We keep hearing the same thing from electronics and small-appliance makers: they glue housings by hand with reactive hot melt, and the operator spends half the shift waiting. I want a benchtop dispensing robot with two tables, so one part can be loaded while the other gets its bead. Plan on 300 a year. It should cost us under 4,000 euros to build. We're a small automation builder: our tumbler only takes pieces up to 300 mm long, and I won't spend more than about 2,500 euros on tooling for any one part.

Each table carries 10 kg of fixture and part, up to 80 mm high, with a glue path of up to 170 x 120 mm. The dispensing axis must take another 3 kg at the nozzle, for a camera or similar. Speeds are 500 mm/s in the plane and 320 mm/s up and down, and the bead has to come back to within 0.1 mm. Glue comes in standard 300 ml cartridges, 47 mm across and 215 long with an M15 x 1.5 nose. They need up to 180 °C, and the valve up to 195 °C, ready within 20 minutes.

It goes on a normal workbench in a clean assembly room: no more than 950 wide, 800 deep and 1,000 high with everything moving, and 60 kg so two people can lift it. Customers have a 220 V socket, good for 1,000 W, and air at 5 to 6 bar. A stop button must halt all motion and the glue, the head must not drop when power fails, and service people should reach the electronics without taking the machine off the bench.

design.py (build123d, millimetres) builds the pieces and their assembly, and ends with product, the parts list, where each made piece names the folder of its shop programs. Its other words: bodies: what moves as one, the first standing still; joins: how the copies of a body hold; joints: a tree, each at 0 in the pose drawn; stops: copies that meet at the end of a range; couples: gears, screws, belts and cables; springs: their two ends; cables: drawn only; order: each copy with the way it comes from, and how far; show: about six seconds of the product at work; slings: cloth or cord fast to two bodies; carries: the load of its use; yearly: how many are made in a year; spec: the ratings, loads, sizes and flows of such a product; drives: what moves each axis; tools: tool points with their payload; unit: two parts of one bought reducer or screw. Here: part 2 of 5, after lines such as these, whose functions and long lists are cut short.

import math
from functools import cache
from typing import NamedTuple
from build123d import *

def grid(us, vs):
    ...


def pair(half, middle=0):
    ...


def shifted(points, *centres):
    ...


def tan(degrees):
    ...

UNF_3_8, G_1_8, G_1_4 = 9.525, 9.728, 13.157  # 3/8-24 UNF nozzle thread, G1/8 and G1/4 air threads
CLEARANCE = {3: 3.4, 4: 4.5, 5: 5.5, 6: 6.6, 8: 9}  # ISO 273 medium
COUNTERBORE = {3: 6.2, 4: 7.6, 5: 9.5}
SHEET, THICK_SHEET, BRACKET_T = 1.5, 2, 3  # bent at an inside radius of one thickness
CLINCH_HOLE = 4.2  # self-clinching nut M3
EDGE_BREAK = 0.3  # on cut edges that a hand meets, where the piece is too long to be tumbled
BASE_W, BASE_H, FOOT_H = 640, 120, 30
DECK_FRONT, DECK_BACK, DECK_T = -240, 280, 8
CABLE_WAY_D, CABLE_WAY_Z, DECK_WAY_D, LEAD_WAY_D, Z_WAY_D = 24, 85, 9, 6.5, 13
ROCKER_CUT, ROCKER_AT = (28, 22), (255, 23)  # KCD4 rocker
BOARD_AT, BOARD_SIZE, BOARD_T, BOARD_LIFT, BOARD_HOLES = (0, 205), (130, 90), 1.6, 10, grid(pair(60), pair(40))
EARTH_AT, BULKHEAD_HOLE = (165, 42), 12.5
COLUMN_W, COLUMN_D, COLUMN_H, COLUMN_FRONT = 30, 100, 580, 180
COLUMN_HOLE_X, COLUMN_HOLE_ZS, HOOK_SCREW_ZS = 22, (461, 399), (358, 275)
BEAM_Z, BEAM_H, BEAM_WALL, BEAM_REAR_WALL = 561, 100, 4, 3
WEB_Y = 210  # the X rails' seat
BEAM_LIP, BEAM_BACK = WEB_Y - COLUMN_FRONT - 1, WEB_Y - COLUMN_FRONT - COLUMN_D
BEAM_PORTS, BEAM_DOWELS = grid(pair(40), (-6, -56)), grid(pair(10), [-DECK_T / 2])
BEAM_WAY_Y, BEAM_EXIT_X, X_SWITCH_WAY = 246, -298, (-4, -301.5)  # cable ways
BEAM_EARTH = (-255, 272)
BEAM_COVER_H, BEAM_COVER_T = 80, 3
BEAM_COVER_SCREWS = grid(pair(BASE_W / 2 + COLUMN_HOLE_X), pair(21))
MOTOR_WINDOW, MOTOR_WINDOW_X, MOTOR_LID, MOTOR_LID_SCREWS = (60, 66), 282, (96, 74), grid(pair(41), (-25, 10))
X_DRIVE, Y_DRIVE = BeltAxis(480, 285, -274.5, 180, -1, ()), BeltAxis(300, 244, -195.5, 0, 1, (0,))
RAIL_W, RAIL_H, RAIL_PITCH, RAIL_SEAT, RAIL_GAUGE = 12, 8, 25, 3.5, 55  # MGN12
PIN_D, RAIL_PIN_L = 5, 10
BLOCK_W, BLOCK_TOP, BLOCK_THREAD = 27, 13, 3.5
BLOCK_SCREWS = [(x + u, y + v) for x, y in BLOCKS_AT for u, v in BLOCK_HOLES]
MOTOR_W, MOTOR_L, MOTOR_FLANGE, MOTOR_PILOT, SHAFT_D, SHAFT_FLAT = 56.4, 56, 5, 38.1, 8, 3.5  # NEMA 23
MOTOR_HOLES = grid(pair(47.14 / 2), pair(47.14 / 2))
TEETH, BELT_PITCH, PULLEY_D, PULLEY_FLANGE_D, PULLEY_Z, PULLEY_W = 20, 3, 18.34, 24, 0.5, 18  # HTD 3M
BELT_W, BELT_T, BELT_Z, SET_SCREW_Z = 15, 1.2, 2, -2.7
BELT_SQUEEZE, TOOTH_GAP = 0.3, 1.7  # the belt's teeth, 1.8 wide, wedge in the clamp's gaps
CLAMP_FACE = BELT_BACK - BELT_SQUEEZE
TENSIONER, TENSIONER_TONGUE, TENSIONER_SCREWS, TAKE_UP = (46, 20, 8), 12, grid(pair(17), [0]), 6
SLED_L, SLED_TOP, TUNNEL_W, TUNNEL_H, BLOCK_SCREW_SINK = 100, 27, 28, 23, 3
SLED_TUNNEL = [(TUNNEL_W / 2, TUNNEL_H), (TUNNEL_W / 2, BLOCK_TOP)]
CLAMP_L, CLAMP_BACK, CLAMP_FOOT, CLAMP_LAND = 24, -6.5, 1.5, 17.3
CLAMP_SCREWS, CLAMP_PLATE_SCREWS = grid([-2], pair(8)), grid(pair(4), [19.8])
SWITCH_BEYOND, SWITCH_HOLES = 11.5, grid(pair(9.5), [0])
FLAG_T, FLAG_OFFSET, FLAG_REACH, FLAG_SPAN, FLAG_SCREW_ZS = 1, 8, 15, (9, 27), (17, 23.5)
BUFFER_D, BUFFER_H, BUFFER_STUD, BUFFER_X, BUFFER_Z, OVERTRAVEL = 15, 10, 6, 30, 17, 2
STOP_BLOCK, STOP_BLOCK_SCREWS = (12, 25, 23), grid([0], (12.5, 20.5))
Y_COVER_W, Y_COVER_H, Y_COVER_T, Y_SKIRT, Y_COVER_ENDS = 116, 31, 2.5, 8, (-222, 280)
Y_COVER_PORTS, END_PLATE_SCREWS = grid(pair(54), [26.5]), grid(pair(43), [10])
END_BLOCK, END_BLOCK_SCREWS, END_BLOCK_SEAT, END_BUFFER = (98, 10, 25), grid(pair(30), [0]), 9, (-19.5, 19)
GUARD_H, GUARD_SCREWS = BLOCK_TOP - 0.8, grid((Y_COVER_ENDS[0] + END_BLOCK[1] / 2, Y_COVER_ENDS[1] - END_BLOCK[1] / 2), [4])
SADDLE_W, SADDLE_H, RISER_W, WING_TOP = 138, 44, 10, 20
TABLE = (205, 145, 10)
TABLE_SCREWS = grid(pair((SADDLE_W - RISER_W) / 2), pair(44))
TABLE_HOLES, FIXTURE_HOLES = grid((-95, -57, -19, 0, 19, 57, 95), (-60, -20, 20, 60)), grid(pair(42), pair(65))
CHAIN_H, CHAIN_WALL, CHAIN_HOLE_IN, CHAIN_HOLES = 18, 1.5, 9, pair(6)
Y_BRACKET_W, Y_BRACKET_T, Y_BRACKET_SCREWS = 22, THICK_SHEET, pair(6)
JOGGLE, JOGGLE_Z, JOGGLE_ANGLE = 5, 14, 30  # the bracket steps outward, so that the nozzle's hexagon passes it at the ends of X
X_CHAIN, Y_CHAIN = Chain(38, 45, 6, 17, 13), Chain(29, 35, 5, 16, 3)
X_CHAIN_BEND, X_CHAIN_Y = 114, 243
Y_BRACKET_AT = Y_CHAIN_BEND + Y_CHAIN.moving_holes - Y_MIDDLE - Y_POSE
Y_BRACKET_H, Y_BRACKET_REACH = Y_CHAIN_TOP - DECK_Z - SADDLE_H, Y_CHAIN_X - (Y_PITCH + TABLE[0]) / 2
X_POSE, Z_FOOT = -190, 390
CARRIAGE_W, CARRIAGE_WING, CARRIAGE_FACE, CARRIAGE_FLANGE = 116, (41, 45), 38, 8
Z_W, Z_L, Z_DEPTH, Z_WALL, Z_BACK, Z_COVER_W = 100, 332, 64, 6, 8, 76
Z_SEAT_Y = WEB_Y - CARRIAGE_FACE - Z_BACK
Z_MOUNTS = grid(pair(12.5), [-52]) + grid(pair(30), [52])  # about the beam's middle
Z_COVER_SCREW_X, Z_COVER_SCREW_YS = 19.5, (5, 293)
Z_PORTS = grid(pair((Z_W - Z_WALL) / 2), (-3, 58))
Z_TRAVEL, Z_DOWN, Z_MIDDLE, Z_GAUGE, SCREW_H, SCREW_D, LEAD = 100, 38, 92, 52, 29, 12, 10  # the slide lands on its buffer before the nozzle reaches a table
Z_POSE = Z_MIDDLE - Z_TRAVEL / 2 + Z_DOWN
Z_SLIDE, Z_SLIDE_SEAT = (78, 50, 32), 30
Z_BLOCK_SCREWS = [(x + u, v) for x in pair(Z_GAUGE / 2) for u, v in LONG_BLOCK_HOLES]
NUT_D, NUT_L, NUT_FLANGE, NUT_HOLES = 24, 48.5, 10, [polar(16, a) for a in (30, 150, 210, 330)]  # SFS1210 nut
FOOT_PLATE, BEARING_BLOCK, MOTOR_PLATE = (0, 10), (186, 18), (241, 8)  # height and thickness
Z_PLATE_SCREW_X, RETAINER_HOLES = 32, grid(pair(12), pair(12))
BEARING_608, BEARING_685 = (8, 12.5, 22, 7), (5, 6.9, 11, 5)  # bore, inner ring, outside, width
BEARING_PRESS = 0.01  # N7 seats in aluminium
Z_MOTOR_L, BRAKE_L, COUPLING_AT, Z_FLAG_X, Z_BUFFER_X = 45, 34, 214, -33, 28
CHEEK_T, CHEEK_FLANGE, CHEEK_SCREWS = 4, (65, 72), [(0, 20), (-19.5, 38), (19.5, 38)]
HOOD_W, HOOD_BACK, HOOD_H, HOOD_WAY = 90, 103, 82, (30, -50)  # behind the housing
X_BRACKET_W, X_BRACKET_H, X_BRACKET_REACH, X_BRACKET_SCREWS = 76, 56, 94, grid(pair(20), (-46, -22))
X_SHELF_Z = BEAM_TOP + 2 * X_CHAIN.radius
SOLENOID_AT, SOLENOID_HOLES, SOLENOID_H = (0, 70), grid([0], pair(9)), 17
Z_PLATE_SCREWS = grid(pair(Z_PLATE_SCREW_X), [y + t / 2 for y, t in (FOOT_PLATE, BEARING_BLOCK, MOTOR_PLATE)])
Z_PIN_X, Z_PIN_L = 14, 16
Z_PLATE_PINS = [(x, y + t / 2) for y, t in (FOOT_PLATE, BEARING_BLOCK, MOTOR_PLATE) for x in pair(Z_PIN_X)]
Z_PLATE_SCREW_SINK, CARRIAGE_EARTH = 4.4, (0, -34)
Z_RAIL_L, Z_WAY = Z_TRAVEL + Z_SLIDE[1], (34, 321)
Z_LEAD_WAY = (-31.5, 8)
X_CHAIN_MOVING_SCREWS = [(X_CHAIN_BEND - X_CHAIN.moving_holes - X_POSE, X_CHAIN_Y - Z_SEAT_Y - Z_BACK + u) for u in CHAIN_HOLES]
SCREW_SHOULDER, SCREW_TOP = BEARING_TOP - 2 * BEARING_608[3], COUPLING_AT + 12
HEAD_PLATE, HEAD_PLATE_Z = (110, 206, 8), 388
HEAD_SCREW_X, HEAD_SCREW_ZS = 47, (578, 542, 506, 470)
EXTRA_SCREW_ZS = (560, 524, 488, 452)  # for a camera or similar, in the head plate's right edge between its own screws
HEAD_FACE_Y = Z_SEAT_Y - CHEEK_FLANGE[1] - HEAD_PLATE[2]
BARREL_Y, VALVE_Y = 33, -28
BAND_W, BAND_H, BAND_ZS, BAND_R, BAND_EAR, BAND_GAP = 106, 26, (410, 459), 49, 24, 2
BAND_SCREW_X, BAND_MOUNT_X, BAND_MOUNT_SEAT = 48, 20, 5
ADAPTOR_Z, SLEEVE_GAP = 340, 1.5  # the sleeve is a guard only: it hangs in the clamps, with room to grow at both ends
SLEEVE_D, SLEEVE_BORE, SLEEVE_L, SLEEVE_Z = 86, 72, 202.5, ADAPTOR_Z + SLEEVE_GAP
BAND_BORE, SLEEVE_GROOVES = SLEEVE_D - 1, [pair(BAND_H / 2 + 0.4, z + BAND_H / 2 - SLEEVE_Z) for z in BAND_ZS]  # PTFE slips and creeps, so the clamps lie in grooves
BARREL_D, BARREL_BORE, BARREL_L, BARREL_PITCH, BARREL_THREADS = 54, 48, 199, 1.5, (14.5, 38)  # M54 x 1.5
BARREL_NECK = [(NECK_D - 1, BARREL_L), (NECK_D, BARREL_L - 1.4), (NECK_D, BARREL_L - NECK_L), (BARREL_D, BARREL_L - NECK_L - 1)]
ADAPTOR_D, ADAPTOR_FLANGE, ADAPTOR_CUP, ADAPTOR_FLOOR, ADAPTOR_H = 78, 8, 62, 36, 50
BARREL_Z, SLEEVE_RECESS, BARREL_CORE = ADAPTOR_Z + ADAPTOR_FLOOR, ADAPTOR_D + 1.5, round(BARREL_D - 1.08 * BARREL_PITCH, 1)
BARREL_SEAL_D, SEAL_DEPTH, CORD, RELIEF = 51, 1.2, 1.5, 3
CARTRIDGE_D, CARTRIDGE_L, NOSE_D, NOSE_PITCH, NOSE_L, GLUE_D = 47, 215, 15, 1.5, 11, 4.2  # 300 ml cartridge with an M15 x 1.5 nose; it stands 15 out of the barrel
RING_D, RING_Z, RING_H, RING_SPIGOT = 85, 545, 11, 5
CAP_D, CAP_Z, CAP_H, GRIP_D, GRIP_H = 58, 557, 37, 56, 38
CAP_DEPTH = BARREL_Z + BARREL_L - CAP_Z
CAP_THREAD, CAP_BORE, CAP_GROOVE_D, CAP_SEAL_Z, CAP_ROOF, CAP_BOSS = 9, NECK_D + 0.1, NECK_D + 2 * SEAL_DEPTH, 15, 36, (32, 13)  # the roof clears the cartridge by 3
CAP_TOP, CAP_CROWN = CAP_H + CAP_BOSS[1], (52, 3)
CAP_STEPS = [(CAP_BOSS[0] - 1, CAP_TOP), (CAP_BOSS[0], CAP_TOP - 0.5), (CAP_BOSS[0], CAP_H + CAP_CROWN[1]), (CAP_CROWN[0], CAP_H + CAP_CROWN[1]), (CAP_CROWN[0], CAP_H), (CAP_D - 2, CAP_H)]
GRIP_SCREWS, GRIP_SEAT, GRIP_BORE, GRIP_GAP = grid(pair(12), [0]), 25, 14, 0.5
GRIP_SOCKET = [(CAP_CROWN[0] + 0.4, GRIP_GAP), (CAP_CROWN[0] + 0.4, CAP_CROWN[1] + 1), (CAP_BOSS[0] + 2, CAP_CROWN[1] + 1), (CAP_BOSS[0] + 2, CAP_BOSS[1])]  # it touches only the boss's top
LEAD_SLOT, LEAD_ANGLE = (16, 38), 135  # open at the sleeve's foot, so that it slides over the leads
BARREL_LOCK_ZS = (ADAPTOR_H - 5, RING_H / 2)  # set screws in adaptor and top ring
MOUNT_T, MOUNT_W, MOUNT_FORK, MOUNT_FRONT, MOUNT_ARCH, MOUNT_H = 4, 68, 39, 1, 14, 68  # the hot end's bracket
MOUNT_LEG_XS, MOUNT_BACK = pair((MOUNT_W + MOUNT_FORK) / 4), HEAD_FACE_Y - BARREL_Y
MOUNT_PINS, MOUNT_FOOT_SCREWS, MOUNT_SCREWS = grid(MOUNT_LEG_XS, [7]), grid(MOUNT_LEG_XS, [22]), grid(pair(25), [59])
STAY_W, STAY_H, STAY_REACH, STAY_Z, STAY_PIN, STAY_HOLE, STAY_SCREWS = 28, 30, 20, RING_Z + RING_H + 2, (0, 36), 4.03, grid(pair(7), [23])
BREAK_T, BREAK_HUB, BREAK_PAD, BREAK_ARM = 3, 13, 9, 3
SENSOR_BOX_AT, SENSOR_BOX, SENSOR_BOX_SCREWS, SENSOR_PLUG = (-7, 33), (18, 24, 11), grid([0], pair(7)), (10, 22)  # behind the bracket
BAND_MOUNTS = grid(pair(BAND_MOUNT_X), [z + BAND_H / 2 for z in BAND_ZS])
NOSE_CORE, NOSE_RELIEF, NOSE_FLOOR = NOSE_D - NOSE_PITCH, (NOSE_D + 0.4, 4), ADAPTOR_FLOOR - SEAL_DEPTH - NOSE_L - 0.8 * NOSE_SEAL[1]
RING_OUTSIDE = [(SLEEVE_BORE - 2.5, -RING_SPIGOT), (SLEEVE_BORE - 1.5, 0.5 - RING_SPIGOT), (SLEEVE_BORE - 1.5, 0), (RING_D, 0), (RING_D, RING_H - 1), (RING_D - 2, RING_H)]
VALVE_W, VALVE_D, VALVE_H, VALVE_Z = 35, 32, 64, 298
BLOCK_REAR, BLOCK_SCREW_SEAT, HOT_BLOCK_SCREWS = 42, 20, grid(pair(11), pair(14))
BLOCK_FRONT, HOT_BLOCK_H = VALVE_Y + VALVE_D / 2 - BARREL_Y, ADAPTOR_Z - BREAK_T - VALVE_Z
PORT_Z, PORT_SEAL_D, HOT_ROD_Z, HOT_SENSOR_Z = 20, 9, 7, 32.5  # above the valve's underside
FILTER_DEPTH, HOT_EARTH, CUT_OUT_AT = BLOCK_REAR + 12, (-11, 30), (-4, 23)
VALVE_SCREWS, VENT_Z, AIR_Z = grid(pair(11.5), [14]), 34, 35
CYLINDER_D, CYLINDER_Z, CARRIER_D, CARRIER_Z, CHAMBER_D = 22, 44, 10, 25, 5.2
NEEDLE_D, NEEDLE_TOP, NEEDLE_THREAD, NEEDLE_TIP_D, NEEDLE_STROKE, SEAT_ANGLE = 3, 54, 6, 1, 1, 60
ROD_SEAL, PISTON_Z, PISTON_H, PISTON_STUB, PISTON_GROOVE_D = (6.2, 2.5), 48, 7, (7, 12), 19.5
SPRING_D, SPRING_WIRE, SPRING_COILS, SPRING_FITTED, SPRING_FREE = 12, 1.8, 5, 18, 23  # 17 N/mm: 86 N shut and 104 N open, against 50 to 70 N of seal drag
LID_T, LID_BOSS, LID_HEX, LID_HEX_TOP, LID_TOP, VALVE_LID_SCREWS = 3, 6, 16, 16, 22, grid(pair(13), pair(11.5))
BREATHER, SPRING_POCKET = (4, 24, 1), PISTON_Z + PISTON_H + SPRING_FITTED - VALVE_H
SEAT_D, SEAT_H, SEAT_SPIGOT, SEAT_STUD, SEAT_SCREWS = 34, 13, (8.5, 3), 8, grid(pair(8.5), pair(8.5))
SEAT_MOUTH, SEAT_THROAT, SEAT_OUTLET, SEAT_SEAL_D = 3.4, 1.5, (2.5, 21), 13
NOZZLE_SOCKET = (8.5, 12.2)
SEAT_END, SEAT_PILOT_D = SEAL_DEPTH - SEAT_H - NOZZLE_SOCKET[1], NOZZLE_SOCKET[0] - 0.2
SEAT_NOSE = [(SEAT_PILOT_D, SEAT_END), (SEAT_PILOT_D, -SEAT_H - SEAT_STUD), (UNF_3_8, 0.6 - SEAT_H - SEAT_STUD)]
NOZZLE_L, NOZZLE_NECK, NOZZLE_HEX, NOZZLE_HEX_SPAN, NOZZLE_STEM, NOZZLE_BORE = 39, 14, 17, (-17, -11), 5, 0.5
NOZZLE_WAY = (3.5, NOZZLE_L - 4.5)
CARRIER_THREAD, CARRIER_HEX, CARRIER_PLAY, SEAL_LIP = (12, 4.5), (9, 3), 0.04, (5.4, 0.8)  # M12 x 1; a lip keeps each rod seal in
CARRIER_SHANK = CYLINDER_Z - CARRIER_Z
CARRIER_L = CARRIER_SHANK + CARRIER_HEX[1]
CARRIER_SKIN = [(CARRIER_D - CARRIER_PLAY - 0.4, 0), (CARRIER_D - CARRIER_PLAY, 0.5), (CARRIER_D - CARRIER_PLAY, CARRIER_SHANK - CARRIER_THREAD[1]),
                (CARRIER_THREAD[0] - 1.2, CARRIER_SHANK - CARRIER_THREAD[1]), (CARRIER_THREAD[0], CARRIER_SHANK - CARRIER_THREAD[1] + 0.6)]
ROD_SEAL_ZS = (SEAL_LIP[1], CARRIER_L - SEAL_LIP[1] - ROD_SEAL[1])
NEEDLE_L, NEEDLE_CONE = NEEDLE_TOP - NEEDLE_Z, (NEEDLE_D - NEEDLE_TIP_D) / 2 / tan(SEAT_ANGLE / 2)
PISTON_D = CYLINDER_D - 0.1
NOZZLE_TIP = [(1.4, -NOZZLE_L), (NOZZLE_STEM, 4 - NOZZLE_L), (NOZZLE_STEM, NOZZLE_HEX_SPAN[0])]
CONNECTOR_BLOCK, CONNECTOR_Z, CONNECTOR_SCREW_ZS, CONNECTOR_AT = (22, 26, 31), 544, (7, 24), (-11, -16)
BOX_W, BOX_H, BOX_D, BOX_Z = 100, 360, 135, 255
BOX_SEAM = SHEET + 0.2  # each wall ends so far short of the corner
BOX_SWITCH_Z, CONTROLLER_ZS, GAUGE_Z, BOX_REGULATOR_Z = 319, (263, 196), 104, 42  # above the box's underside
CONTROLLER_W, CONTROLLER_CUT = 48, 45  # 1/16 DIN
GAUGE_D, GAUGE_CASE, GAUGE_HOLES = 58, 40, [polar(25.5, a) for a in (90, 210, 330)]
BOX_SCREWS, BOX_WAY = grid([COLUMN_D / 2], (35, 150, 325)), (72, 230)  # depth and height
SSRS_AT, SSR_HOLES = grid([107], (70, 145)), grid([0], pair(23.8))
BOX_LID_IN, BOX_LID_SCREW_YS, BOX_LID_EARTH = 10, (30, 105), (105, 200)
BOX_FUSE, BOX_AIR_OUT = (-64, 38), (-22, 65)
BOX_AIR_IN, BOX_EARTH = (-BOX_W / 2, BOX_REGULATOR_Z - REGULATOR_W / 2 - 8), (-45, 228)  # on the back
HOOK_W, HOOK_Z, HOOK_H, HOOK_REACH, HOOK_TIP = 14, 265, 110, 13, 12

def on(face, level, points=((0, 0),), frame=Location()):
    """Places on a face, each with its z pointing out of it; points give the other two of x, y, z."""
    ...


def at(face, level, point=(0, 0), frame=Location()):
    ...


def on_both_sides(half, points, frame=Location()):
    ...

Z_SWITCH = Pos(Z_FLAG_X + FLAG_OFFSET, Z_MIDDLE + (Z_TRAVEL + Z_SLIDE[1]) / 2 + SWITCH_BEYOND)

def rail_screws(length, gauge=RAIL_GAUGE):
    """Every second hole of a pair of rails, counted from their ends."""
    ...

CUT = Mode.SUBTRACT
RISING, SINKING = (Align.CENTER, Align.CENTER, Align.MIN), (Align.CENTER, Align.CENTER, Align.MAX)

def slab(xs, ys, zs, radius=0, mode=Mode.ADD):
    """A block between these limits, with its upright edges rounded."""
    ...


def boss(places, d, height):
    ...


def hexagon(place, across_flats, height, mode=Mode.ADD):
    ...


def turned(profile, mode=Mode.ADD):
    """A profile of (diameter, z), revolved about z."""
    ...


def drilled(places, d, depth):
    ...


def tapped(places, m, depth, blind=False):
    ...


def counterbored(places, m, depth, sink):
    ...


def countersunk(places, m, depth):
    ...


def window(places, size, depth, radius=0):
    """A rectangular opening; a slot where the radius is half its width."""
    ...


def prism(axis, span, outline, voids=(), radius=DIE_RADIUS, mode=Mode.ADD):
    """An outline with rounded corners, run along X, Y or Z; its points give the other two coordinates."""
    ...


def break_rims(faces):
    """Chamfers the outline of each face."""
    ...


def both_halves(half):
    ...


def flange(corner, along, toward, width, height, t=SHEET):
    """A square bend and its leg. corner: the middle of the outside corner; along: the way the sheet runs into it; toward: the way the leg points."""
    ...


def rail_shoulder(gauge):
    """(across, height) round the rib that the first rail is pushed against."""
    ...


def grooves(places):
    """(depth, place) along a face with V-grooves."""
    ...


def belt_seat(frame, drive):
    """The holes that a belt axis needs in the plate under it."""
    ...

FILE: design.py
def make_beam():
    top, room, rear = BEAM_H / 2, BEAM_H / 2 - BEAM_WALL, BEAM_BACK + BEAM_REAR_WALL
    skin = both_halves([(top, BEAM_BACK), (top, BEAM_LIP), (room, BEAM_LIP), (room, 0)])
    void = both_halves([(34, rear), (34, -50), (room, -50), (room, -12), (34, -12), (34, -DECK_T)])
    with BuildPart() as beam:
        prism("Y", pair(BASE_W / 2), skin, [void])
        prism("Y", pair(BASE_W / 2), rail_shoulder(RAIL_GAUGE), radius=0)
        belt_seat(Location(), X_DRIVE)
        for face, end in zip(("-Y", "+Y"), pair(BASE_W / 2)):
            tapped(on(face, end, BEAM_PORTS), 6, 12, blind=True)
            drilled(on(face, end, BEAM_DOWELS), 4, 7)
        drilled(on("+Z", 0, [X_SWITCH_WAY]), LEAD_WAY_D, DECK_T)
        drilled(on("+X", top, shifted(CLAMP_PLATE_SCREWS, (X_POSE, 0))), 6.5, BEAM_WALL)  # a key reaches the belt clamp from below
        window(on("-Z", BEAM_BACK, [(0, MOTOR_WINDOW_X)]), MOTOR_WINDOW, BEAM_REAR_WALL, 4)
        tapped(on("-Z", BEAM_BACK, shifted(MOTOR_LID_SCREWS, (0, MOTOR_WINDOW_X))), 3, 6, blind=True)
        drilled(on("-X", -top, [(BEAM_EXIT_X, WEB_Y - X_CHAIN_Y)]), CABLE_WAY_D, BEAM_WALL)
        tapped(on("-X", -top, [(X_CHAIN_BEND - X_CHAIN.fixed_holes, WEB_Y - X_CHAIN_Y + u) for u in CHAIN_HOLES]), 3, BEAM_WALL)
        tapped(on("-X", -top, [(BEAM_EARTH[0], WEB_Y - BEAM_EARTH[1])]), 4, 11, blind=True)
    return beam.part


def make_beam_cover():
    with BuildPart() as cover:
        slab(pair(BASE_W / 2 + COLUMN_W - 2), pair(BEAM_COVER_H / 2), (0, BEAM_COVER_T), 3)
        drilled(on("+Z", BEAM_COVER_T, BEAM_COVER_SCREWS), 4.8, BEAM_COVER_T)
        break_rims(cover.faces().filter_by(Axis.Z))
    return cover.part


def make_motor_lid():
    with BuildPart() as lid:
        slab(pair(MOTOR_LID[0] / 2), pair(MOTOR_LID[1] / 2), (-THICK_SHEET, 0), 3)
        drilled(on("+Z", 0, MOTOR_LID_SCREWS), CLEARANCE[3], THICK_SHEET)
        window(on("+Z", 0, grid([0], range(-24, 25, 8))), (44, 4), THICK_SHEET, 2)
    return lid.part


# ---------------------------------------------------------------- Belt drives
def make_tensioner():
    w, length, t = TENSIONER
    with BuildPart() as block:
        slab(pair(w / 2), pair(length / 2), (-DECK_T - t, -DECK_T), 3)
        with BuildSketch(Plane.XY.offset(-DECK_T)):
            SlotOverall(length - 2, TENSIONER_TONGUE, rotation=90)
        extrude(amount=DECK_T - 1)
        boss(on("+Z", -1), BEARING_685[1] - 0.1, 1 + PULLEY_Z)
        tapped(on("+Z", PULLEY_Z), 5, PULLEY_Z + DECK_T + t)
        tapped(on("+Z", -DECK_T, TENSIONER_SCREWS), 4, t)
    return block.part


def make_belt_clamp():
    with BuildPart() as clamp:
        slab((CLAMP_BACK, PULLEY_D / 2), pair(CLAMP_L / 2), (CLAMP_FOOT, TUNNEL_H))
        slab((0, CLAMP_FACE), pair(CLAMP_L / 2), (CLAMP_LAND, TUNNEL_H))
        window(on("+X", PULLEY_D / 2, grid([BELT_PITCH * k for k in range(-3, 4)], [CLAMP_LAND - 10.1])), (TOOTH_GAP, 20), BELT_T, TOOTH_GAP / 2)
        tapped(on("+Z", TUNNEL_H, CLAMP_SCREWS), 3, 7, blind=True)
        tapped(on("+X", CLAMP_FACE, CLAMP_PLATE_SCREWS), 3, 6, blind=True)
    return clamp.part


def make_clamp_plate():
    with BuildPart() as plate:
        prism("X", (0, SHEET), both_halves([(CLAMP_L / 2, CLAMP_FOOT), (CLAMP_L / 2, TUNNEL_H - 0.1)]), radius=1)
        drilled(on("+X", SHEET, CLAMP_PLATE_SCREWS), 3.2, SHEET)
    return plate.part


def make_stop_block():
    w, length, h = STOP_BLOCK
    with BuildPart() as block:
        slab(pair(w / 2), (0, length), (0, h))
        drilled(on("+Z", h, STOP_BLOCK_SCREWS), CLEARANCE[4], h)
        tapped(on("-Y", 0, [(0, BUFFER_Z)]), 4, BUFFER_STUD + 1.2, blind=True)
    return block.part


def make_home_flag():
    corner = FLAG_OFFSET + FLAG_T / 2
    with BuildPart() as flag:
        slab((-4, corner - 2 * FLAG_T), (0, FLAG_T), FLAG_SPAN)
        flange((corner, 0, sum(FLAG_SPAN) / 2), "+X", "+Y", FLAG_SPAN[1] - FLAG_SPAN[0], FLAG_REACH, FLAG_T)
        drilled(on("+Y", FLAG_T, grid([0], FLAG_SCREW_ZS)), CLEARANCE[3], FLAG_T)
    return flag.part


def sled_holes(drive):
    """For the four blocks, the belt clamp and the home flag."""
    counterbored(on("+Z", SLED_TOP, BLOCK_SCREWS), 3, SLED_TOP - BLOCK_TOP, BLOCK_SCREW_SINK)
    counterbored(on("+Z", SLED_TOP, CLAMP_SCREWS), 3, SLED_TOP - TUNNEL_H, 1.5)
    tapped(on("+Y", SLED_L / 2, grid([drive.side * RAIL_GAUGE / 2], FLAG_SCREW_ZS), Rot(0, 0, drive.home)), 3, 6, blind=True)


# ---------------------------------------------------------------- Tables
def make_saddle():
    outer, inner, hump = SADDLE_W / 2, SADDLE_W / 2 - RISER_W, Y_COVER_W / 2 - Y_SKIRT - 5
    with BuildPart() as saddle:
        prism("Y", pair(SLED_L / 2), both_halves([*SLED_TUNNEL, (outer, BLOCK_TOP), (outer, SADDLE_H), (inner, SADDLE_H), (inner, WING_TOP), (hump, WING_TOP), (hump, SLED_TOP)]))
        sled_holes(Y_DRIVE)
        tapped(on("+Z", SADDLE_H, TABLE_SCREWS), 5, 10, blind=True)
    return saddle.part


def make_table():
    w, d, t = TABLE
    with BuildPart() as table:
        slab(pair(w / 2), pair(d / 2), (0, t), 2)
        counterbored(on("+Z", t, TABLE_SCREWS), 5, t, 5.5)
        counterbored(on("+Z", t, FIXTURE_HOLES), 4, t, 4.5)
        tapped(on("+Z", t, TABLE_HOLES), 4, t)
        for face, edge in zip(("-X", "+X"), pair(w / 2)):
            tapped(on(face, edge, [(Y_BRACKET_AT + y, t / 2) for y in Y_BRACKET_SCREWS]), 3, 6, blind=True)
    return table.part


def make_y_cover():
    half, low = Y_COVER_W / 2, Y_COVER_H - Y_SKIRT
    with BuildPart() as cover:
        prism("Y", Y_COVER_ENDS, both_halves([(half - Y_SKIRT, Y_COVER_H - Y_COVER_T), (half - Y_SKIRT, low), (half, low), (half, Y_COVER_H)]))
        tapped(on("-Y", Y_COVER_ENDS[0], Y_COVER_PORTS) + on("+Y", Y_COVER_ENDS[1], Y_COVER_PORTS), 3, 6, blind=True)
    return cover.part


def make_y_end_block():
    w, t, h = END_BLOCK
    with BuildPart() as block:
        slab(pair(w / 2), (0, t), (0, h))
        counterbored(on("+Z", h, shifted(END_BLOCK_SCREWS, (0, t / 2))), 4, h, h - END_BLOCK_SEAT)
        tapped(on("-Y", 0, END_PLATE_SCREWS), 5, t)
        tapped(on("-Y", 0, [END_BUFFER]), 4, t)
        tapped(on_both_sides(w / 2, [(t / 2, GUARD_SCREWS[0][1])]), 3, 6, blind=True)
    return block.part


def make_y_guard():
    with BuildPart() as guard:
        prism("X", pair(THICK_SHEET / 2), [*grid(Y_COVER_ENDS, [0]), *grid(Y_COVER_ENDS[::-1], [GUARD_H])], radius=1)
        drilled(on("+X", THICK_SHEET / 2, GUARD_SCREWS), CLEARANCE[3], THICK_SHEET)
    return guard.part


def make_y_end_plate():
    with BuildPart() as plate:
        prism("Y", (-SHEET, 0), both_halves([(Y_COVER_W / 2, 0), (Y_COVER_W / 2, Y_COVER_H)]), radius=1.5)
        drilled(on("+Y", 0, END_PLATE_SCREWS), CLEARANCE[5], SHEET)
        drilled(on("+Y", 0, Y_COVER_PORTS), CLEARANCE[3], SHEET)
    return plate.part


def make_y_chain_bracket():
    t = Y_BRACKET_T
    foot, upright, top = t / 2, JOGGLE + t / 2, Y_BRACKET_H + t / 2
    with BuildPart() as bracket:
        with BuildSketch(Plane.XZ):
            with BuildLine():
                FilletPolyline((foot, 0), (foot, JOGGLE_Z), (upright, JOGGLE_Z + JOGGLE / tan(JOGGLE_ANGLE)), (upright, top), (Y_BRACKET_REACH + Y_CHAIN.width / 2, top), radius=1.5 * t)
            trace(line_width=t)
        extrude(amount=Y_BRACKET_W / 2, both=True)
        drilled(on("+X", t, grid(Y_BRACKET_SCREWS, [TABLE[2] / 2])), CLEARANCE[3], t)
        drilled(on("-Z", Y_BRACKET_H, [(Y_BRACKET_REACH + u, 0) for u in CHAIN_HOLES]), CLEARANCE[3], t)
    return bracket.part


# ---------------------------------------------------------------- X carriage and Z axis
def make_x_carriage():
    (inner, outer), under = CARRIAGE_WING, CARRIAGE_FACE - CARRIAGE_FLANGE
    with BuildPart() as carriage:
        prism("Y", pair(SLED_L / 2), both_halves([*SLED_TUNNEL, (outer, BLOCK_TOP), (outer, under), (CARRIAGE_W / 2, under), (CARRIAGE_W / 2, CARRIAGE_FACE), (inner, CARRIAGE_FACE), (inner, SLED_TOP)]))
        sled_holes(X_DRIVE)
        drilled(on("+X", outer, CLAMP_PLATE_SCREWS), COUNTERBORE[3], outer - TUNNEL_W / 2 + 1)  # the clamp plate's screws come out here
        tapped(on("+Z", CARRIAGE_FACE, [(-up, x) for x, up in Z_MOUNTS]), 5, CARRIAGE_FLANGE)
    return carriage.part


def make_z_housing():
    with BuildPart() as housing:
        prism("Y", (0, Z_L), both_halves([(Z_W / 2, -Z_BACK), *[(Z_W / 2 - d, z) for d, z in grooves((12, 28, 44))], (Z_W / 2, Z_DEPTH), (Z_W / 2 - Z_WALL, Z_DEPTH), (Z_W / 2 - Z_WALL, 0)]))
        with BuildPart(mode=Mode.INTERSECT) as ends:
            slab(pair(Z_W / 2), (0, Z_L), (-Z_BACK, Z_DEPTH))
            break_rims(ends.faces().filter_by(Axis.Y))
        prism("Y", pair(Z_RAIL_L / 2, Z_MIDDLE), rail_shoulder(Z_GAUGE), radius=0)
        tapped(on("+Z", 0, shifted(rail_screws(Z_RAIL_L, Z_GAUGE), (0, Z_MIDDLE))) + on("+Z", 0, SWITCH_HOLES, Z_SWITCH), 3, Z_BACK)
        tapped(on("+Z", 0, shifted([*X_BRACKET_SCREWS, CARRIAGE_EARTH], (0, X_SHELF_Z - Z_FOOT))), 4, Z_BACK)
        countersunk(on("+Z", 0, shifted(Z_MOUNTS, (0, BEAM_Z - Z_FOOT))), 5, Z_BACK)
        counterbored(on("-Z", -Z_BACK, Z_PLATE_SCREWS), 4, Z_BACK, Z_PLATE_SCREW_SINK)
        drilled(on("+Z", 0, Z_PLATE_PINS[1::2]), PIN_D, Z_BACK)
        window(on("+Z", 0, Z_PLATE_PINS[::2]), (PIN_D + 1, PIN_D), Z_BACK, PIN_D / 2)
        drilled(on("+Z", 0, grid(pair(Z_WAY[0]), [Z_WAY[1]])), Z_WAY_D, Z_BACK)
        tapped(on("+Y", Z_L, Z_PORTS), 3, 6, blind=True)
    return housing.part


def make_z_cover():
    with BuildPart() as cover:
        slab(pair(Z_COVER_W / 2), (0, Z_L), (-THICK_SHEET, 0), 1)
        drilled(on("+Z", 0, grid(pair(Z_COVER_SCREW_X), Z_COVER_SCREW_YS)), 3.6, THICK_SHEET)
        break_rims(cover.faces().filter_by(Axis.Z))
    return cover.part


def make_z_hood():
    """Closes the housing's top and covers the solenoid valve and the chain's end behind it."""
    t, front, rear = THICK_SHEET, -Z_BACK - Z_DEPTH, HOOD_BACK - 2 * THICK_SHEET
    gate = X_CHAIN_Y - X_CHAIN.width / 2 - 4 - Z_SEAT_Y - Z_BACK
    with BuildPart() as hood:
        slab(pair(Z_W / 2), (front, 0), (0, t))
        slab(pair(Z_COVER_W / 2 + 0.5), (front, front + 3 * t), (0, t), mode=CUT)
        slab(pair(HOOD_W / 2 - 2 * t), (0, rear), (0, t))
        flange((0, front + t, t), "-Y", "-Z", Z_COVER_W - 6, 48, t)
        flange((0, HOOD_BACK, t), "+Y", "-Z", HOOD_W - 4 * t, HOOD_H, t)
        flange((-HOOD_W / 2, rear / 2 - 1, t), "-X", "-Z", rear - 4, HOOD_H, t)
        flange((HOOD_W / 2, (gate + 1) / 2, t), "+X", "-Z", gate - 1, HOOD_H, t)
        drilled(on("+Z", t, [(x, -Z_BACK - h) for x, h in Z_PORTS]), 3.2, t)
        drilled(on("-Y", front + t, grid(pair(Z_COVER_SCREW_X), [Z_COVER_SCREW_YS[1] - Z_L])), CLINCH_HOLE, t)
        drilled(on("-X", -HOOD_W / 2, [HOOD_WAY]), CABLE_WAY_D + 2, t)
    return hood.part


def make_x_chain_bracket():
    t = BRACKET_T
    with BuildPart() as bracket:
        slab(pair(X_BRACKET_W / 2), (2 * t, X_BRACKET_REACH), (-t, 0))
        flange((0, 0, 0), "-Y", "-Z", X_BRACKET_W, X_BRACKET_H, t)
        slab((-X_BRACKET_W, -5), (12, 2 * X_BRACKET_REACH), (-t, 0), 4, CUT)
        window(on("+Z", 0, [(22, 36)]), (16, 24), t, 4)
        drilled(on("+Y", t, [*X_BRACKET_SCREWS, CARRIAGE_EARTH]), CLEARANCE[4], t)
        tapped(on("+Z", 0, X_CHAIN_MOVING_SCREWS + shifted(SOLENOID_HOLES, SOLENOID_AT)), 3, t)
    return bracket.part


def z_plate(width, t, front):
    """A plate across the Z housing; origin on the ball screw's axis."""
    slab(pair(width / 2), (front, SCREW_H), (0, t), 1)
    tapped(on("+Y", SCREW_H, grid(pair(Z_PLATE_SCREW_X), [t / 2])), 4, 10, blind=True)
    drilled(on("+Y", SCREW_H, grid(pair(Z_PIN_X), [t / 2])), PIN_D, Z_PIN_L - Z_BACK + 1)


def bearing_seat(d, top, depth):
    turned([(0, 0), (18, 0), (18, top - depth), (d, top - depth), (d, top - 0.4), (d + 0.8, top), (0, top)], CUT)


def make_z_motor_plate():
    t = MOTOR_PLATE[1]
    with BuildPart() as plate:
        z_plate(Z_COVER_W - 2, t, -30)
        drilled(on("+Z", t), MOTOR_PILOT + 0.1, t)
        tapped(on("+Z", t, MOTOR_HOLES), 4, t)
        drilled(on("+Z", t, [Z_LEAD_WAY]), LEAD_WAY_D, t)
    return plate.part


def make_z_bearing_block():
    t = BEARING_BLOCK[1]
    with BuildPart() as block:
        z_plate(Z_COVER_W - 2, t, -19)
        bearing_seat(BEARING_608[2], t, sum(BEARING_BLOCK) - SCREW_SHOULDER)
        tapped(on("+Z", t, RETAINER_HOLES), 3, 7, blind=True)
        tapped(on("-Z", 0, [(Z_BUFFER_X, 0)]), 4, 9, blind=True)
        drilled(on("+Z", t, [Z_LEAD_WAY]), LEAD_WAY_D, t)
    return block.part


def make_bearing_retainer():
    with BuildPart() as plate:
        slab(pair(17), pair(17), (0, THICK_SHEET), 4)
        drilled(on("+Z", THICK_SHEET), 18, THICK_SHEET)
        drilled(on("+Z", THICK_SHEET, RETAINER_HOLES), CLEARANCE[3], THICK_SHEET)
    return plate.part


def make_z_foot_plate():
    t, front = FOOT_PLATE[1], SCREW_H - Z_DEPTH + THICK_SHEET
    with BuildPart() as plate:
        z_plate(Z_W - 2 * Z_WALL - 1, t, front)
        bearing_seat(BEARING_608[2] - BEARING_PRESS, t, BEARING_608[3])
        tapped(on("+Z", t, [(Z_BUFFER_X, 0)]), 4, t)
        tapped(on("-Y", front, grid(pair(Z_COVER_SCREW_X), [Z_COVER_SCREW_YS[0]])), 3, 6, blind=True)
    return plate.part


def make_z_slide():
    w, length, t = Z_SLIDE
    top = BLOCK_TOP + t
    with BuildPart() as slide:
        slab(pair(w / 2), pair(length / 2), (BLOCK_TOP, top))
        window(on("+Z", top, grid(pair(w / 2), [0])), (15, 29), top - Z_SLIDE_SEAT, 4.2)
        drilled(on("+Z", Z_SLIDE_SEAT, Z_BLOCK_SCREWS), CLEARANCE[3], Z_SLIDE_SEAT - BLOCK_TOP)
        drilled(on("+Z", top, [p for p in Z_BLOCK_SCREWS if abs(p[0]) < Z_GAUGE / 2]), COUNTERBORE[3], top - Z_SLIDE_SEAT)
        drilled(on("+Y", length / 2, [(0, SCREW_H)]), NUT_D, length)
        tapped(on("+Y", length / 2, shifted(NUT_HOLES, (0, SCREW_H))), 4, 7.5, blind=True)
        tapped(on("+Y", length / 2, grid([Z_FLAG_X], FLAG_SCREW_ZS)), 3, 6, blind=True)
        tapped(on("-X", -w / 2, CHEEK_SCREWS) + on("+X", w / 2, CHEEK_SCREWS), 4, 10, blind=True)
    return slide.part


def cheek(side):
    inner, (under, face), level = Z_SLIDE[0] / 2, CHEEK_FLANGE, Z_FOOT + Z_POSE
    section = [(inner, BLOCK_TOP + 1), (inner + CHEEK_T, BLOCK_TOP + 1), (inner + CHEEK_T, under), (HEAD_PLATE[0] / 2, under), (HEAD_PLATE[0] / 2, face), (inner, face)]
    with BuildPart() as angle:
        prism("Y", (-Z_SLIDE[1] / 2, HEAD_PLATE_Z + HEAD_PLATE[1] - 7 - level), [(side * x, z) for x, z in section])
        countersunk(on("+X" if side > 0 else "-X", side * (inner + CHEEK_T), CHEEK_SCREWS), 4, CHEEK_T)
        tapped(on("+Z", face, [(side * HEAD_SCREW_X, z - level) for z in HEAD_SCREW_ZS]), 5, face - under)
    return angle.part


def make_left_cheek():
    return cheek(-1)


def make_right_cheek():
    return cheek(1)


# ---------------------------------------------------------------- Head
def make_head_plate():
    w, h, t = HEAD_PLATE
    with BuildPart() as plate:
        slab(pair(w / 2), (0, h), (-t, 0), 7)
        counterbored(on("+Z", 0, shifted(grid(pair(HEAD_SCREW_X), HEAD_SCREW_ZS), (0, -HEAD_PLATE_Z))), 5, t, 5)
        tapped(on("+Z", 0, shifted(BAND_MOUNTS + shifted(MOUNT_SCREWS, (0, ADAPTOR_Z)), (0, -HEAD_PLATE_Z))), 5, t)
        tapped(on("+Z", 0, shifted(STAY_SCREWS, (0, STAY_Z - HEAD_PLATE_Z))), 4, t)
        tapped(on("-X", -w / 2, [(CONNECTOR_Z + z - HEAD_PLATE_Z, -t / 2) for z in CONNECTOR_SCREW_ZS]), 3, 8, blind=True)
        tapped(on("+X", w / 2, [(z - HEAD_PLATE_Z, -t / 2) for z in EXTRA_SCREW_ZS]), 4, 10, blind=True)
    return plate.part


def make_hot_end_bracket():
    """Carries and clocks the hot end by its adaptor; two thin stainless legs let some 5 W through. Origin: the middle of the adaptor's underside."""
    t, leg = MOUNT_T, (MOUNT_W - MOUNT_FORK) / 2
    with BuildPart() as bracket:
        slab(pair(MOUNT_W / 2), (MOUNT_BACK - t, MOUNT_BACK), (t, MOUNT_H))
        window(on("+Y", MOUNT_BACK), (MOUNT_FORK, 2 * MOUNT_ARCH), t, 4)
        for x in MOUNT_LEG_XS:
            flange((x, MOUNT_BACK, -t), "-Z", "-Y", leg, MOUNT_BACK - MOUNT_FRONT, t)
        for (x, y), width in zip(MOUNT_PINS, (4.2, 4.8)):
            window(on("+Z", 0, [(x, 0)]), (width, 2 * y + 4), t, width / 2)
        drilled(on("+Z", 0, MOUNT_FOOT_SCREWS), CLEARANCE[4], t)
        drilled(on("+Y", MOUNT_BACK, MOUNT_SCREWS), CLEARANCE[5], t)
        tapped(on("+Y", MOUNT_BACK, shifted(SENSOR_BOX_SCREWS, SENSOR_BOX_AT)), 3, t)
    return bracket.part


def make_barrel_stay():
    """Steadies the top ring by its pin, which slides as the barrel grows. Origin on the barrel's axis."""
    t = THICK_SHEET
    with BuildPart() as stay:
        slab(pair(STAY_W / 2), (MOUNT_BACK - t, MOUNT_BACK), (2 * t, STAY_H))
        flange((0, MOUNT_BACK, 0), "-Z", "-Y", STAY_W, STAY_REACH, t)
        drilled(on("+Z", t, [STAY_PIN]), STAY_HOLE, t)
        drilled(on("+Y", MOUNT_BACK, STAY_SCREWS), 4.8, t)
    return stay.part


def make_clamp_saddle():
    back = HEAD_FACE_Y - BARREL_Y
    with BuildPart() as saddle:
        slab(pair(BAND_W / 2), (BAND_GAP / 2, back), (0, BAND_H), 1)
        drilled(on("+Z", BAND_H), BAND_BORE, BAND_H)
        tapped(on("-Y", BAND_GAP / 2, grid(pair(BAND_SCREW_X), [BAND_H / 2])), 4, 11, blind=True)
        counterbored(on("-Y", 0, grid(pair(BAND_MOUNT_X), [BAND_H / 2])), 5, back, back - BAND_MOUNT_SEAT)
    return saddle.part


def make_clamp_strap():
    with BuildPart() as strap:
        with BuildSketch() as outline:
            Circle(BAND_R)
            RectangleRounded(BAND_W, 2 * BAND_EAR, 1)
            fillet(outline.vertices().filter_by(lambda v: abs(v.X) < BAND_R - 1), 6.2)
            Circle(BAND_BORE / 2, mode=CUT)
            with Locations((0, -BAND_GAP / 2)):
                Rectangle(2 * BAND_W, BAND_W, align=(Align.CENTER, Align.MIN), mode=CUT)
        extrude(amount=BAND_H)
        counterbored(on("-Y", -BAND_R, grid(pair(BAND_SCREW_X), [BAND_H / 2])), 4, BAND_R, BAND_R - BAND_EAR + 4)
    return strap.part


def make_insulating_sleeve():
    with BuildPart() as sleeve:
        turned([(SLEEVE_RECESS, 0), (SLEEVE_D, 0), (SLEEVE_D, SLEEVE_L), (SLEEVE_BORE, SLEEVE_L), (SLEEVE_BORE, ADAPTOR_FLANGE), (SLEEVE_RECESS, ADAPTOR_FLANGE)])
        for low, high in SLEEVE_GROOVES:
            turned([(BAND_BORE, low), (SLEEVE_D, low), (SLEEVE_D, high), (BAND_BORE, high)], CUT)
        window(on("-X", -SLEEVE_D / 2), (LEAD_SLOT[0], 2 * LEAD_SLOT[1]), 10, LEAD_SLOT[0] / 2)
    return sleeve.part

def make_barrel():
    with BuildPart() as tube:
        turned([(BARREL_BORE, 0), (BARREL_D - 1.6, 0), (BARREL_D, 0.8), *BARREL_NECK[::-1], (BARREL_BORE, BARREL_L)])
    return tube.part


def make_outlet_adaptor():
    floor, (relief_d, relief) = ADAPTOR_FLOOR - SEAL_DEPTH, NOSE_RELIEF
    socket = [(BARREL_D, ADAPTOR_H), (BARREL_D, ADAPTOR_FLOOR + RELIEF), (BARREL_D + 0.4, ADAPTOR_FLOOR + RELIEF), (BARREL_D + 0.4, ADAPTOR_FLOOR), (BARREL_SEAL_D, ADAPTOR_FLOOR), (BARREL_SEAL_D, floor)]
    nose = [(NOSE_D, floor), (NOSE_D, NOSE_FLOOR + relief), (relief_d, NOSE_FLOOR + relief), (relief_d, NOSE_FLOOR), (GLUE_D, NOSE_FLOOR)]
    with BuildPart() as adaptor:
        turned([(GLUE_D, 0), (ADAPTOR_D, 0), (ADAPTOR_D, ADAPTOR_FLANGE - 0.5), (ADAPTOR_D - 1, ADAPTOR_FLANGE), (ADAPTOR_CUP, ADAPTOR_FLANGE), (ADAPTOR_CUP, ADAPTOR_H), *socket, *nose])
        drilled(on("-Z", 0), PORT_SEAL_D, SEAL_DEPTH)
        tapped(on("-Z", 0, HOT_BLOCK_SCREWS), 4, 10, blind=True)
        tapped(on("-Z", 0, MOUNT_FOOT_SCREWS), 4, ADAPTOR_FLANGE)
        drilled(on("-Z", 0, MOUNT_PINS), 4, 9)
        tapped(on("-X", -ADAPTOR_CUP / 2, [(0, BARREL_LOCK_ZS[0])]), 4, ADAPTOR_CUP / 4)
    return adaptor.part


def make_top_ring():
    with BuildPart() as ring:
        turned([(BARREL_D, -RING_SPIGOT), *RING_OUTSIDE, (BARREL_D, RING_H)])
        drilled(on("+Z", RING_H, [STAY_PIN]), 4, 7)
        tapped(on("-X", -RING_D / 2, [(0, BARREL_LOCK_ZS[1])]), 4, RING_D / 4)
        drilled(on("-X", -RING_D / 2, [(0, BARREL_LOCK_ZS[1])]), CLEARANCE[4], 7.5)
    return ring.part


def make_barrel_cap():
    (low, high), land = pair(1, CAP_SEAL_Z), CAP_THREAD + RELIEF
    socket = [(BARREL_D, 0), (BARREL_D, CAP_THREAD), (BARREL_D + 0.4, CAP_THREAD), (BARREL_D + 0.4, land), (CAP_BORE, land), (CAP_BORE, low), (CAP_GROOVE_D, low), (CAP_GROOVE_D, high), (CAP_BORE, high),
              (CAP_BORE, CAP_DEPTH), (BARREL_BORE, CAP_DEPTH), (BARREL_BORE, CAP_ROOF)]
    with BuildPart() as cap:
        turned([*socket, (G_1_4, CAP_ROOF), (G_1_4, CAP_TOP), *CAP_STEPS, (CAP_D, CAP_H - 1), (CAP_D, 0)])
        tapped(on("+Z", CAP_TOP, GRIP_SCREWS), 4, 9.5, blind=True)
    return cap.part


def make_cap_grip():
    with BuildPart() as grip:
        turned([(GRIP_BORE, CAP_BOSS[1]), *GRIP_SOCKET[::-1], (GRIP_D, GRIP_GAP), (GRIP_D, GRIP_H - 1), (GRIP_D - 2, GRIP_H), (GRIP_BORE, GRIP_H)])
        counterbored(on("+Z", GRIP_H, GRIP_SCREWS), 4, GRIP_H, GRIP_H - GRIP_SEAT)
    return grip.part


def make_connector_block():
    w, d, h = CONNECTOR_BLOCK
    with BuildPart() as block:
        slab((-w, 0), (-d, 0), (0, h), 1)
        tapped(on("+Z", h, [CONNECTOR_AT]), 12, h)
        counterbored(on("-X", -w, grid([-HEAD_PLATE[2] / 2], CONNECTOR_SCREW_ZS)), 3, w, 3.5)
        drilled(on("-Y", -d, [(CONNECTOR_AT[0], 9)]), 3.4, 6)
    return block.part


# ---------------------------------------------------------------- Valve
def make_heat_break():
    """A stainless spider between adaptor and heated block: about 1 W/K, so that the two zones can be set apart."""
    with BuildPart() as spider:
        with BuildSketch():
            Circle(BREAK_HUB / 2)
            for x, y in HOT_BLOCK_SCREWS[:2]:
                Rectangle(2 * math.hypot(x, y), BREAK_ARM, rotation=math.degrees(math.atan2(y, x)))
            with Locations(*HOT_BLOCK_SCREWS):
                Circle(BREAK_PAD / 2)
        extrude(amount=BREAK_T)
        drilled(on("+Z", BREAK_T), GLUE_D, BREAK_T)
        drilled(on("+Z", BREAK_T, HOT_BLOCK_SCREWS), CLEARANCE[4], BREAK_T)
    return spider.part


def make_heated_block():
    with BuildPart() as block:
        slab(pair(VALVE_W / 2), (BLOCK_FRONT, BLOCK_REAR), (0, HOT_BLOCK_H), 1)
        counterbored(on("-Z", 0, HOT_BLOCK_SCREWS), 4, HOT_BLOCK_H, BLOCK_SCREW_SEAT)
        inlet, outlet, strainer = on("+Z", HOT_BLOCK_H), on("-Y", BLOCK_FRONT, [(0, PORT_Z)]), on("+Y", BLOCK_REAR, [(0, PORT_Z)])
        drilled(inlet + outlet, PORT_SEAL_D, SEAL_DEPTH)
        drilled(inlet, GLUE_D, HOT_BLOCK_H - PORT_Z)
        drilled(outlet, GLUE_D, -BLOCK_FRONT)
        drilled(strainer, 9, FILTER_DEPTH)
        tapped(strainer, 10, 11)
        drilled(on("+Y", BLOCK_REAR, [(0, HOT_ROD_Z)]), 6.8, 66)
        tapped(on("+Y", BLOCK_REAR, [(0, HOT_ROD_Z)]), 8, 11)
        tapped(on("+Y", BLOCK_REAR, [(0, HOT_SENSOR_Z)]), 6, 10, blind=True)
        tapped(on("-Y", BLOCK_FRONT, VALVE_SCREWS) + on("-Z", 0, [HOT_EARTH]), 4, 9, blind=True)
        tapped(on_both_sides(VALVE_W / 2, [CUT_OUT_AT]), 4, 7.5, blind=True)
    return block.part


def make_valve_body():
    top, bottom = on("+Z", VALVE_H), on("-Z", 0)
    with BuildPart() as body:
        slab(pair(VALVE_W / 2), pair(VALVE_D / 2), (0, VALVE_H))
        turned([(0, CYLINDER_Z), (CYLINDER_D, CYLINDER_Z), (CYLINDER_D, VALVE_H - 0.8), (CYLINDER_D + 1.6, VALVE_H), (0, VALVE_H)], CUT)
        drilled(top, CARRIER_D, VALVE_H - CARRIER_Z)
        drilled(on("+Z", CARRIER_Z), PORT_SEAL_D, SEAL_DEPTH)
        tapped(on("+Z", CYLINDER_Z), CARRIER_THREAD[0], CARRIER_THREAD[1] + 0.7, blind=True)
        drilled(bottom, CHAMBER_D, CARRIER_Z)
        drilled(bottom, SEAT_SPIGOT[0], SEAT_SPIGOT[1] + 0.3)
        drilled(bottom, SEAT_SEAL_D, SEAL_DEPTH)
        drilled(on("+Y", VALVE_D / 2, [(0, PORT_Z)]), GLUE_D, VALVE_D / 2)
        drilled(on("-Y", -VALVE_D / 2, [(0, VENT_Z)]), 4.2, VALVE_D / 2)
        with Locations(at("-Y", -VALVE_D / 2, (0, VENT_Z))):
            Cone(1, 4, 3, align=SINKING, mode=CUT)
        drilled(on("-X", -VALVE_W / 2, [(0, AIR_Z)]), 4.2, 10)
        tapped(on("-X", -VALVE_W / 2, [(0, AIR_Z)]), 5, 6.5)
        drilled(on("+Z", CYLINDER_Z, [(-8.7, 0)]), 2.8, CYLINDER_Z - AIR_Z)
        counterbored(on("-Y", -VALVE_D / 2, VALVE_SCREWS), 4, VALVE_D, 4)
        tapped(on("+Z", VALVE_H, VALVE_LID_SCREWS) + on("-Z", 0, SEAT_SCREWS), 3, 6, blind=True)
    return body.part


def make_valve_cover():
    with BuildPart() as cover:
        slab(pair(VALVE_W / 2), pair(VALVE_D / 2), (0, LID_T), 4)
        boss(on("+Z", LID_T), LID_HEX + 3, LID_BOSS)
        hexagon(Pos(0, 0, LID_T), LID_HEX, LID_HEX_TOP - LID_T)
        boss(on("+Z", LID_HEX_TOP), 11, LID_TOP - LID_HEX_TOP)
        drilled(on("-Z", 0), SPRING_D + 0.6, SPRING_POCKET)
        tapped(on("+Z", LID_TOP), 5, LID_TOP)
        drilled(on("+Z", LID_T, VALVE_LID_SCREWS), CLEARANCE[3], LID_T)
        window(on("-Z", 0, [(0, VALVE_D / 2)]), BREATHER[:2], BREATHER[2], BREATHER[0] / 2)  # lets the spring's room breathe
    return cover.part


def make_seal_carrier():
    """Screws out through the cylinder with both rod seals."""
    (low, high), m = pair(1.5, VENT_Z - CARRIER_Z), CARRIER_THREAD[0]
    with BuildPart() as carrier:
        turned([(0, 0), *CARRIER_SKIN, (m, CARRIER_SHANK), (0, CARRIER_SHANK)])
        hexagon(Pos(0, 0, CARRIER_SHANK), *CARRIER_HEX)
        turned([(8, low), (m, low), (m, high), (8, high)], CUT)
        drilled(on("+Z", CARRIER_L), NEEDLE_D + 0.1, CARRIER_L)
        drilled(on("+Z", CARRIER_L) + on("-Z", 0), *SEAL_LIP)
        drilled([at("-Z", z) for z in ROD_SEAL_ZS], *ROD_SEAL)
        drilled(on("-Y", -4, [(0, VENT_Z - CARRIER_Z)]), 2, 4)
    return carrier.part


def make_needle():
    with BuildPart() as needle:
        turned([(0, 0), (NEEDLE_TIP_D, 0), (NEEDLE_D, NEEDLE_CONE), (NEEDLE_D, NEEDLE_L - 0.4), (NEEDLE_D - 0.8, NEEDLE_L), (0, NEEDLE_L)])
    return needle.part


def make_piston():
    (stub, top), (low, high) = PISTON_STUB, pair(1, PISTON_H / 2)
    with BuildPart() as piston:
        turned([(0, 0), (PISTON_D, 0), (PISTON_D, low), (PISTON_GROOVE_D, low), (PISTON_GROOVE_D, high), (PISTON_D, high), (PISTON_D, PISTON_H), (stub, PISTON_H), (stub, top), (0, top)])
        tapped(on("-Z", 0), NEEDLE_D, NEEDLE_THREAD + 1, blind=True)
    return piston.part


def make_valve_spring():  # the room that the coil takes
    return tube(SPRING_D - 2 * SPRING_WIRE, SPRING_D, SPRING_FITTED)


def make_valve_seat():
    spigot, top, end = SEAT_SPIGOT[0] - 0.05, SEAT_SPIGOT[1], SEAT_END
    with BuildPart() as seat:
        turned([(SEAT_THROAT, end), *SEAT_NOSE, (UNF_3_8, -SEAT_H - 2), (8, -SEAT_H - 2), (8, -SEAT_H), (SEAT_D - 1, -SEAT_H), (SEAT_D, 0.5 - SEAT_H),
                (SEAT_D, 0), (spigot, 0), (spigot, top - 0.4), (spigot - 0.8, top), (SEAT_MOUTH, top), (SEAT_THROAT, top - (SEAT_MOUTH - SEAT_THROAT) / 2 / tan(SEAT_ANGLE / 2))])
        drilled(on("-Z", end), *SEAT_OUTLET)
        counterbored(on("-Z", -SEAT_H, SEAT_SCREWS), 3, SEAT_H, 1.5)
    return seat.part


def make_nozzle():
    (low, high), (way, depth) = NOZZLE_HEX_SPAN, NOZZLE_WAY
    with BuildPart() as nozzle:
        turned([(0, -NOZZLE_L), *NOZZLE_TIP, (NOZZLE_NECK, low), (NOZZLE_NECK, 0), (0, 0)])
        hexagon(Pos(0, 0, low), NOZZLE_HEX, high - low)
        tapped(on("+Z", 0), UNF_3_8, SEAT_STUD + 2)
        drilled(on("+Z", 0), *NOZZLE_SOCKET)
        turned([(0, 0), (way, 0), (way, -depth), (0, -depth - way / 2 * tan(20))], CUT)
        drilled(on("+Z", 0), NOZZLE_BORE, NOZZLE_L)
    return nozzle.part


# ---------------------------------------------------------------- Control box, pendant hook, board
BOX_LID_SCREWS = on("+Z", BOX_H, grid([BOX_LID_IN - BOX_W], BOX_LID_SCREW_YS)) + on("-Z", 0, grid([BOX_LID_IN - BOX_W], BOX_LID_SCREW_YS))


def make_control_box():
    """A tray that opens to the left; origin at the lower front corner on the column."""
    bend, x = 2 * SHEET, -BOX_W / 2
    with BuildPart() as box:
        slab((-SHEET, 0), (bend, BOX_D - bend), (bend, BOX_H - bend))
        flange((0, 0, BOX_H / 2), "-Y", "-X", BOX_H - 2 * bend, BOX_W)
        flange((0, BOX_D, BOX_H / 2), "+Y", "-X", BOX_H - 2 * bend, BOX_W)
        flange((0, BOX_D / 2, 0), "-Z", "-X", BOX_D - 2 * bend, BOX_W)
        flange((0, BOX_D / 2, BOX_H), "+Z", "-X", BOX_D - 2 * bend, BOX_W)
        for y in (0, BOX_D - SHEET):
            slab((-BOX_W, -bend - 1), (y, y + SHEET), (BOX_SEAM, BOX_H - BOX_SEAM))
        for z in (0, BOX_H - SHEET):
            slab((-BOX_W, -bend - 1), (BOX_SEAM, BOX_D - BOX_SEAM), (z, z + SHEET))
        walls = [box.faces().sort_by(axis)[end] for axis in (Axis.Y, Axis.Z) for end in (0, -1)]
        cut_edges = [*box.edges().group_by(Axis.X)[0], *[edge for wall in walls for edge in wall.outer_wire().edges().filter_by(Axis.X)]]
        chamfer([edge for edge in cut_edges if edge.length > bend], EDGE_BREAK)
        window(on("-Y", 0, [(x, BOX_SWITCH_Z)]), ROCKER_CUT, SHEET, 1.6)
        window(on("-Y", 0, grid([x], CONTROLLER_ZS)), (CONTROLLER_CUT, CONTROLLER_CUT), SHEET)
        drilled(on("-Y", 0, [(x, GAUGE_Z)]), GAUGE_CASE + 1, SHEET)
        drilled(on("-Y", 0, [(x, BOX_REGULATOR_Z)]), 28.5, SHEET)
        drilled(on("-Y", 0, shifted(GAUGE_HOLES, (x, GAUGE_Z))) + on("+X", 0, shifted(SSR_HOLES, *SSRS_AT)), CLINCH_HOLE, SHEET)
        drilled(on("+X", 0, BOX_SCREWS), CLEARANCE[5], SHEET)
        drilled(on("+X", 0, [BOX_WAY]), CABLE_WAY_D + 0.5, SHEET)
        drilled(on("+Z", BOX_H, [BOX_FUSE, BOX_AIR_OUT]) + on("+Y", BOX_D, [BOX_AIR_IN]), BULKHEAD_HOLE, SHEET)
        drilled(on("+Y", BOX_D, [BOX_EARTH]), CLEARANCE[4], SHEET)
        drilled(BOX_LID_SCREWS, 3.8, SHEET)
    return box.part


def make_box_lid():
    edge = SHEET + 0.4
    with BuildPart() as lid:
        slab((0, SHEET), (edge, BOX_D - edge), (3 * SHEET, BOX_H - 3 * SHEET))
        for z, way in ((SHEET, "-Z"), (BOX_H - SHEET, "+Z")):
            flange((0, BOX_D / 2, z), way, "+X", BOX_D - 2 * edge, 16)
            drilled(on(way, z, grid([BOX_LID_IN], BOX_LID_SCREW_YS)), CLINCH_HOLE, SHEET)
        window(on("-X", 0, grid([BOX_D / 2], (*range(40, 81, 10), *range(280, 321, 10)))), (70, 3), SHEET, 1.5)
        chamfer([rim for vent in lid.faces().sort_by(Axis.X)[0].inner_wires() for rim in vent.edges()], EDGE_BREAK)
        for y, inward in ((edge, EDGE_BREAK), (BOX_D - edge, -EDGE_BREAK)):
            prism("Z", (0, BOX_H), [(0, y), (EDGE_BREAK, y), (0, y + inward)], radius=0, mode=CUT)
        drilled(on("-X", 0, [BOX_LID_EARTH]), CLEARANCE[4], SHEET)
    return lid.part


def make_pendant_hook():
    with BuildPart() as hook:
        slab(pair(HOOK_W / 2), (-THICK_SHEET, 0), (0, HOOK_H - 2 * THICK_SHEET))
        flange((0, 0, HOOK_H), "+Z", "-Y", HOOK_W, HOOK_REACH - 2 * THICK_SHEET, THICK_SHEET)
        flange((0, -HOOK_REACH, HOOK_H - THICK_SHEET), "-Y", "+Z", HOOK_W, HOOK_TIP, THICK_SHEET)
        drilled(on("+Y", 0, [(0, z - HOOK_Z) for z in HOOK_SCREW_ZS]), CLEARANCE[4], THICK_SHEET)
    return hook.part


def make_controller_board():
    with BuildPart() as board:
        slab(pair(BOARD_SIZE[0] / 2), pair(BOARD_SIZE[1] / 2), (0, BOARD_T))
        drilled(on("+Z", BOARD_T, BOARD_HOLES), 3.2, BOARD_T)
    return board.part


# ---------------------------------------------------------------- Standard parts
@cache
def make_screw(name):
    standard, size = name.split(" M")
    m, length = map(float, size.split("x"))
    key = {3: 2, 4: 2.5, 5: 3, 6: 4, 8: 5}[m]
    if standard == "ISO4762":
        d, key = {3: (5.5, 2.5), 4: (7, 3), 5: (8.5, 4), 6: (10, 5), 8: (13, 6)}[m]
        head = [(m, 0), (d, 0), (d, 0.9 * m), (0.9 * d, m)]
    elif standard == "ISO7380":
        head = [(m, 0), (1.9 * m, 0), (1.9 * m, 0.08 * m), (1.6 * m, 0.3 * m), (0.9 * m, 0.55 * m)]
    elif standard == "ISO10642":
        head = [(m, -0.62 * m), (2.24 * m, 0)]
    else:
        head, key = [(m, 0)], m / 2
    top = head[-1][1]
    with BuildPart() as screw:
        turned([(0, -length), (0.8 * m, -length), (m, 0.1 * m - length), *head, (0, top)])
        hexagon(at("-Z", top), key, 0.4 * m, CUT)
    return screw.part
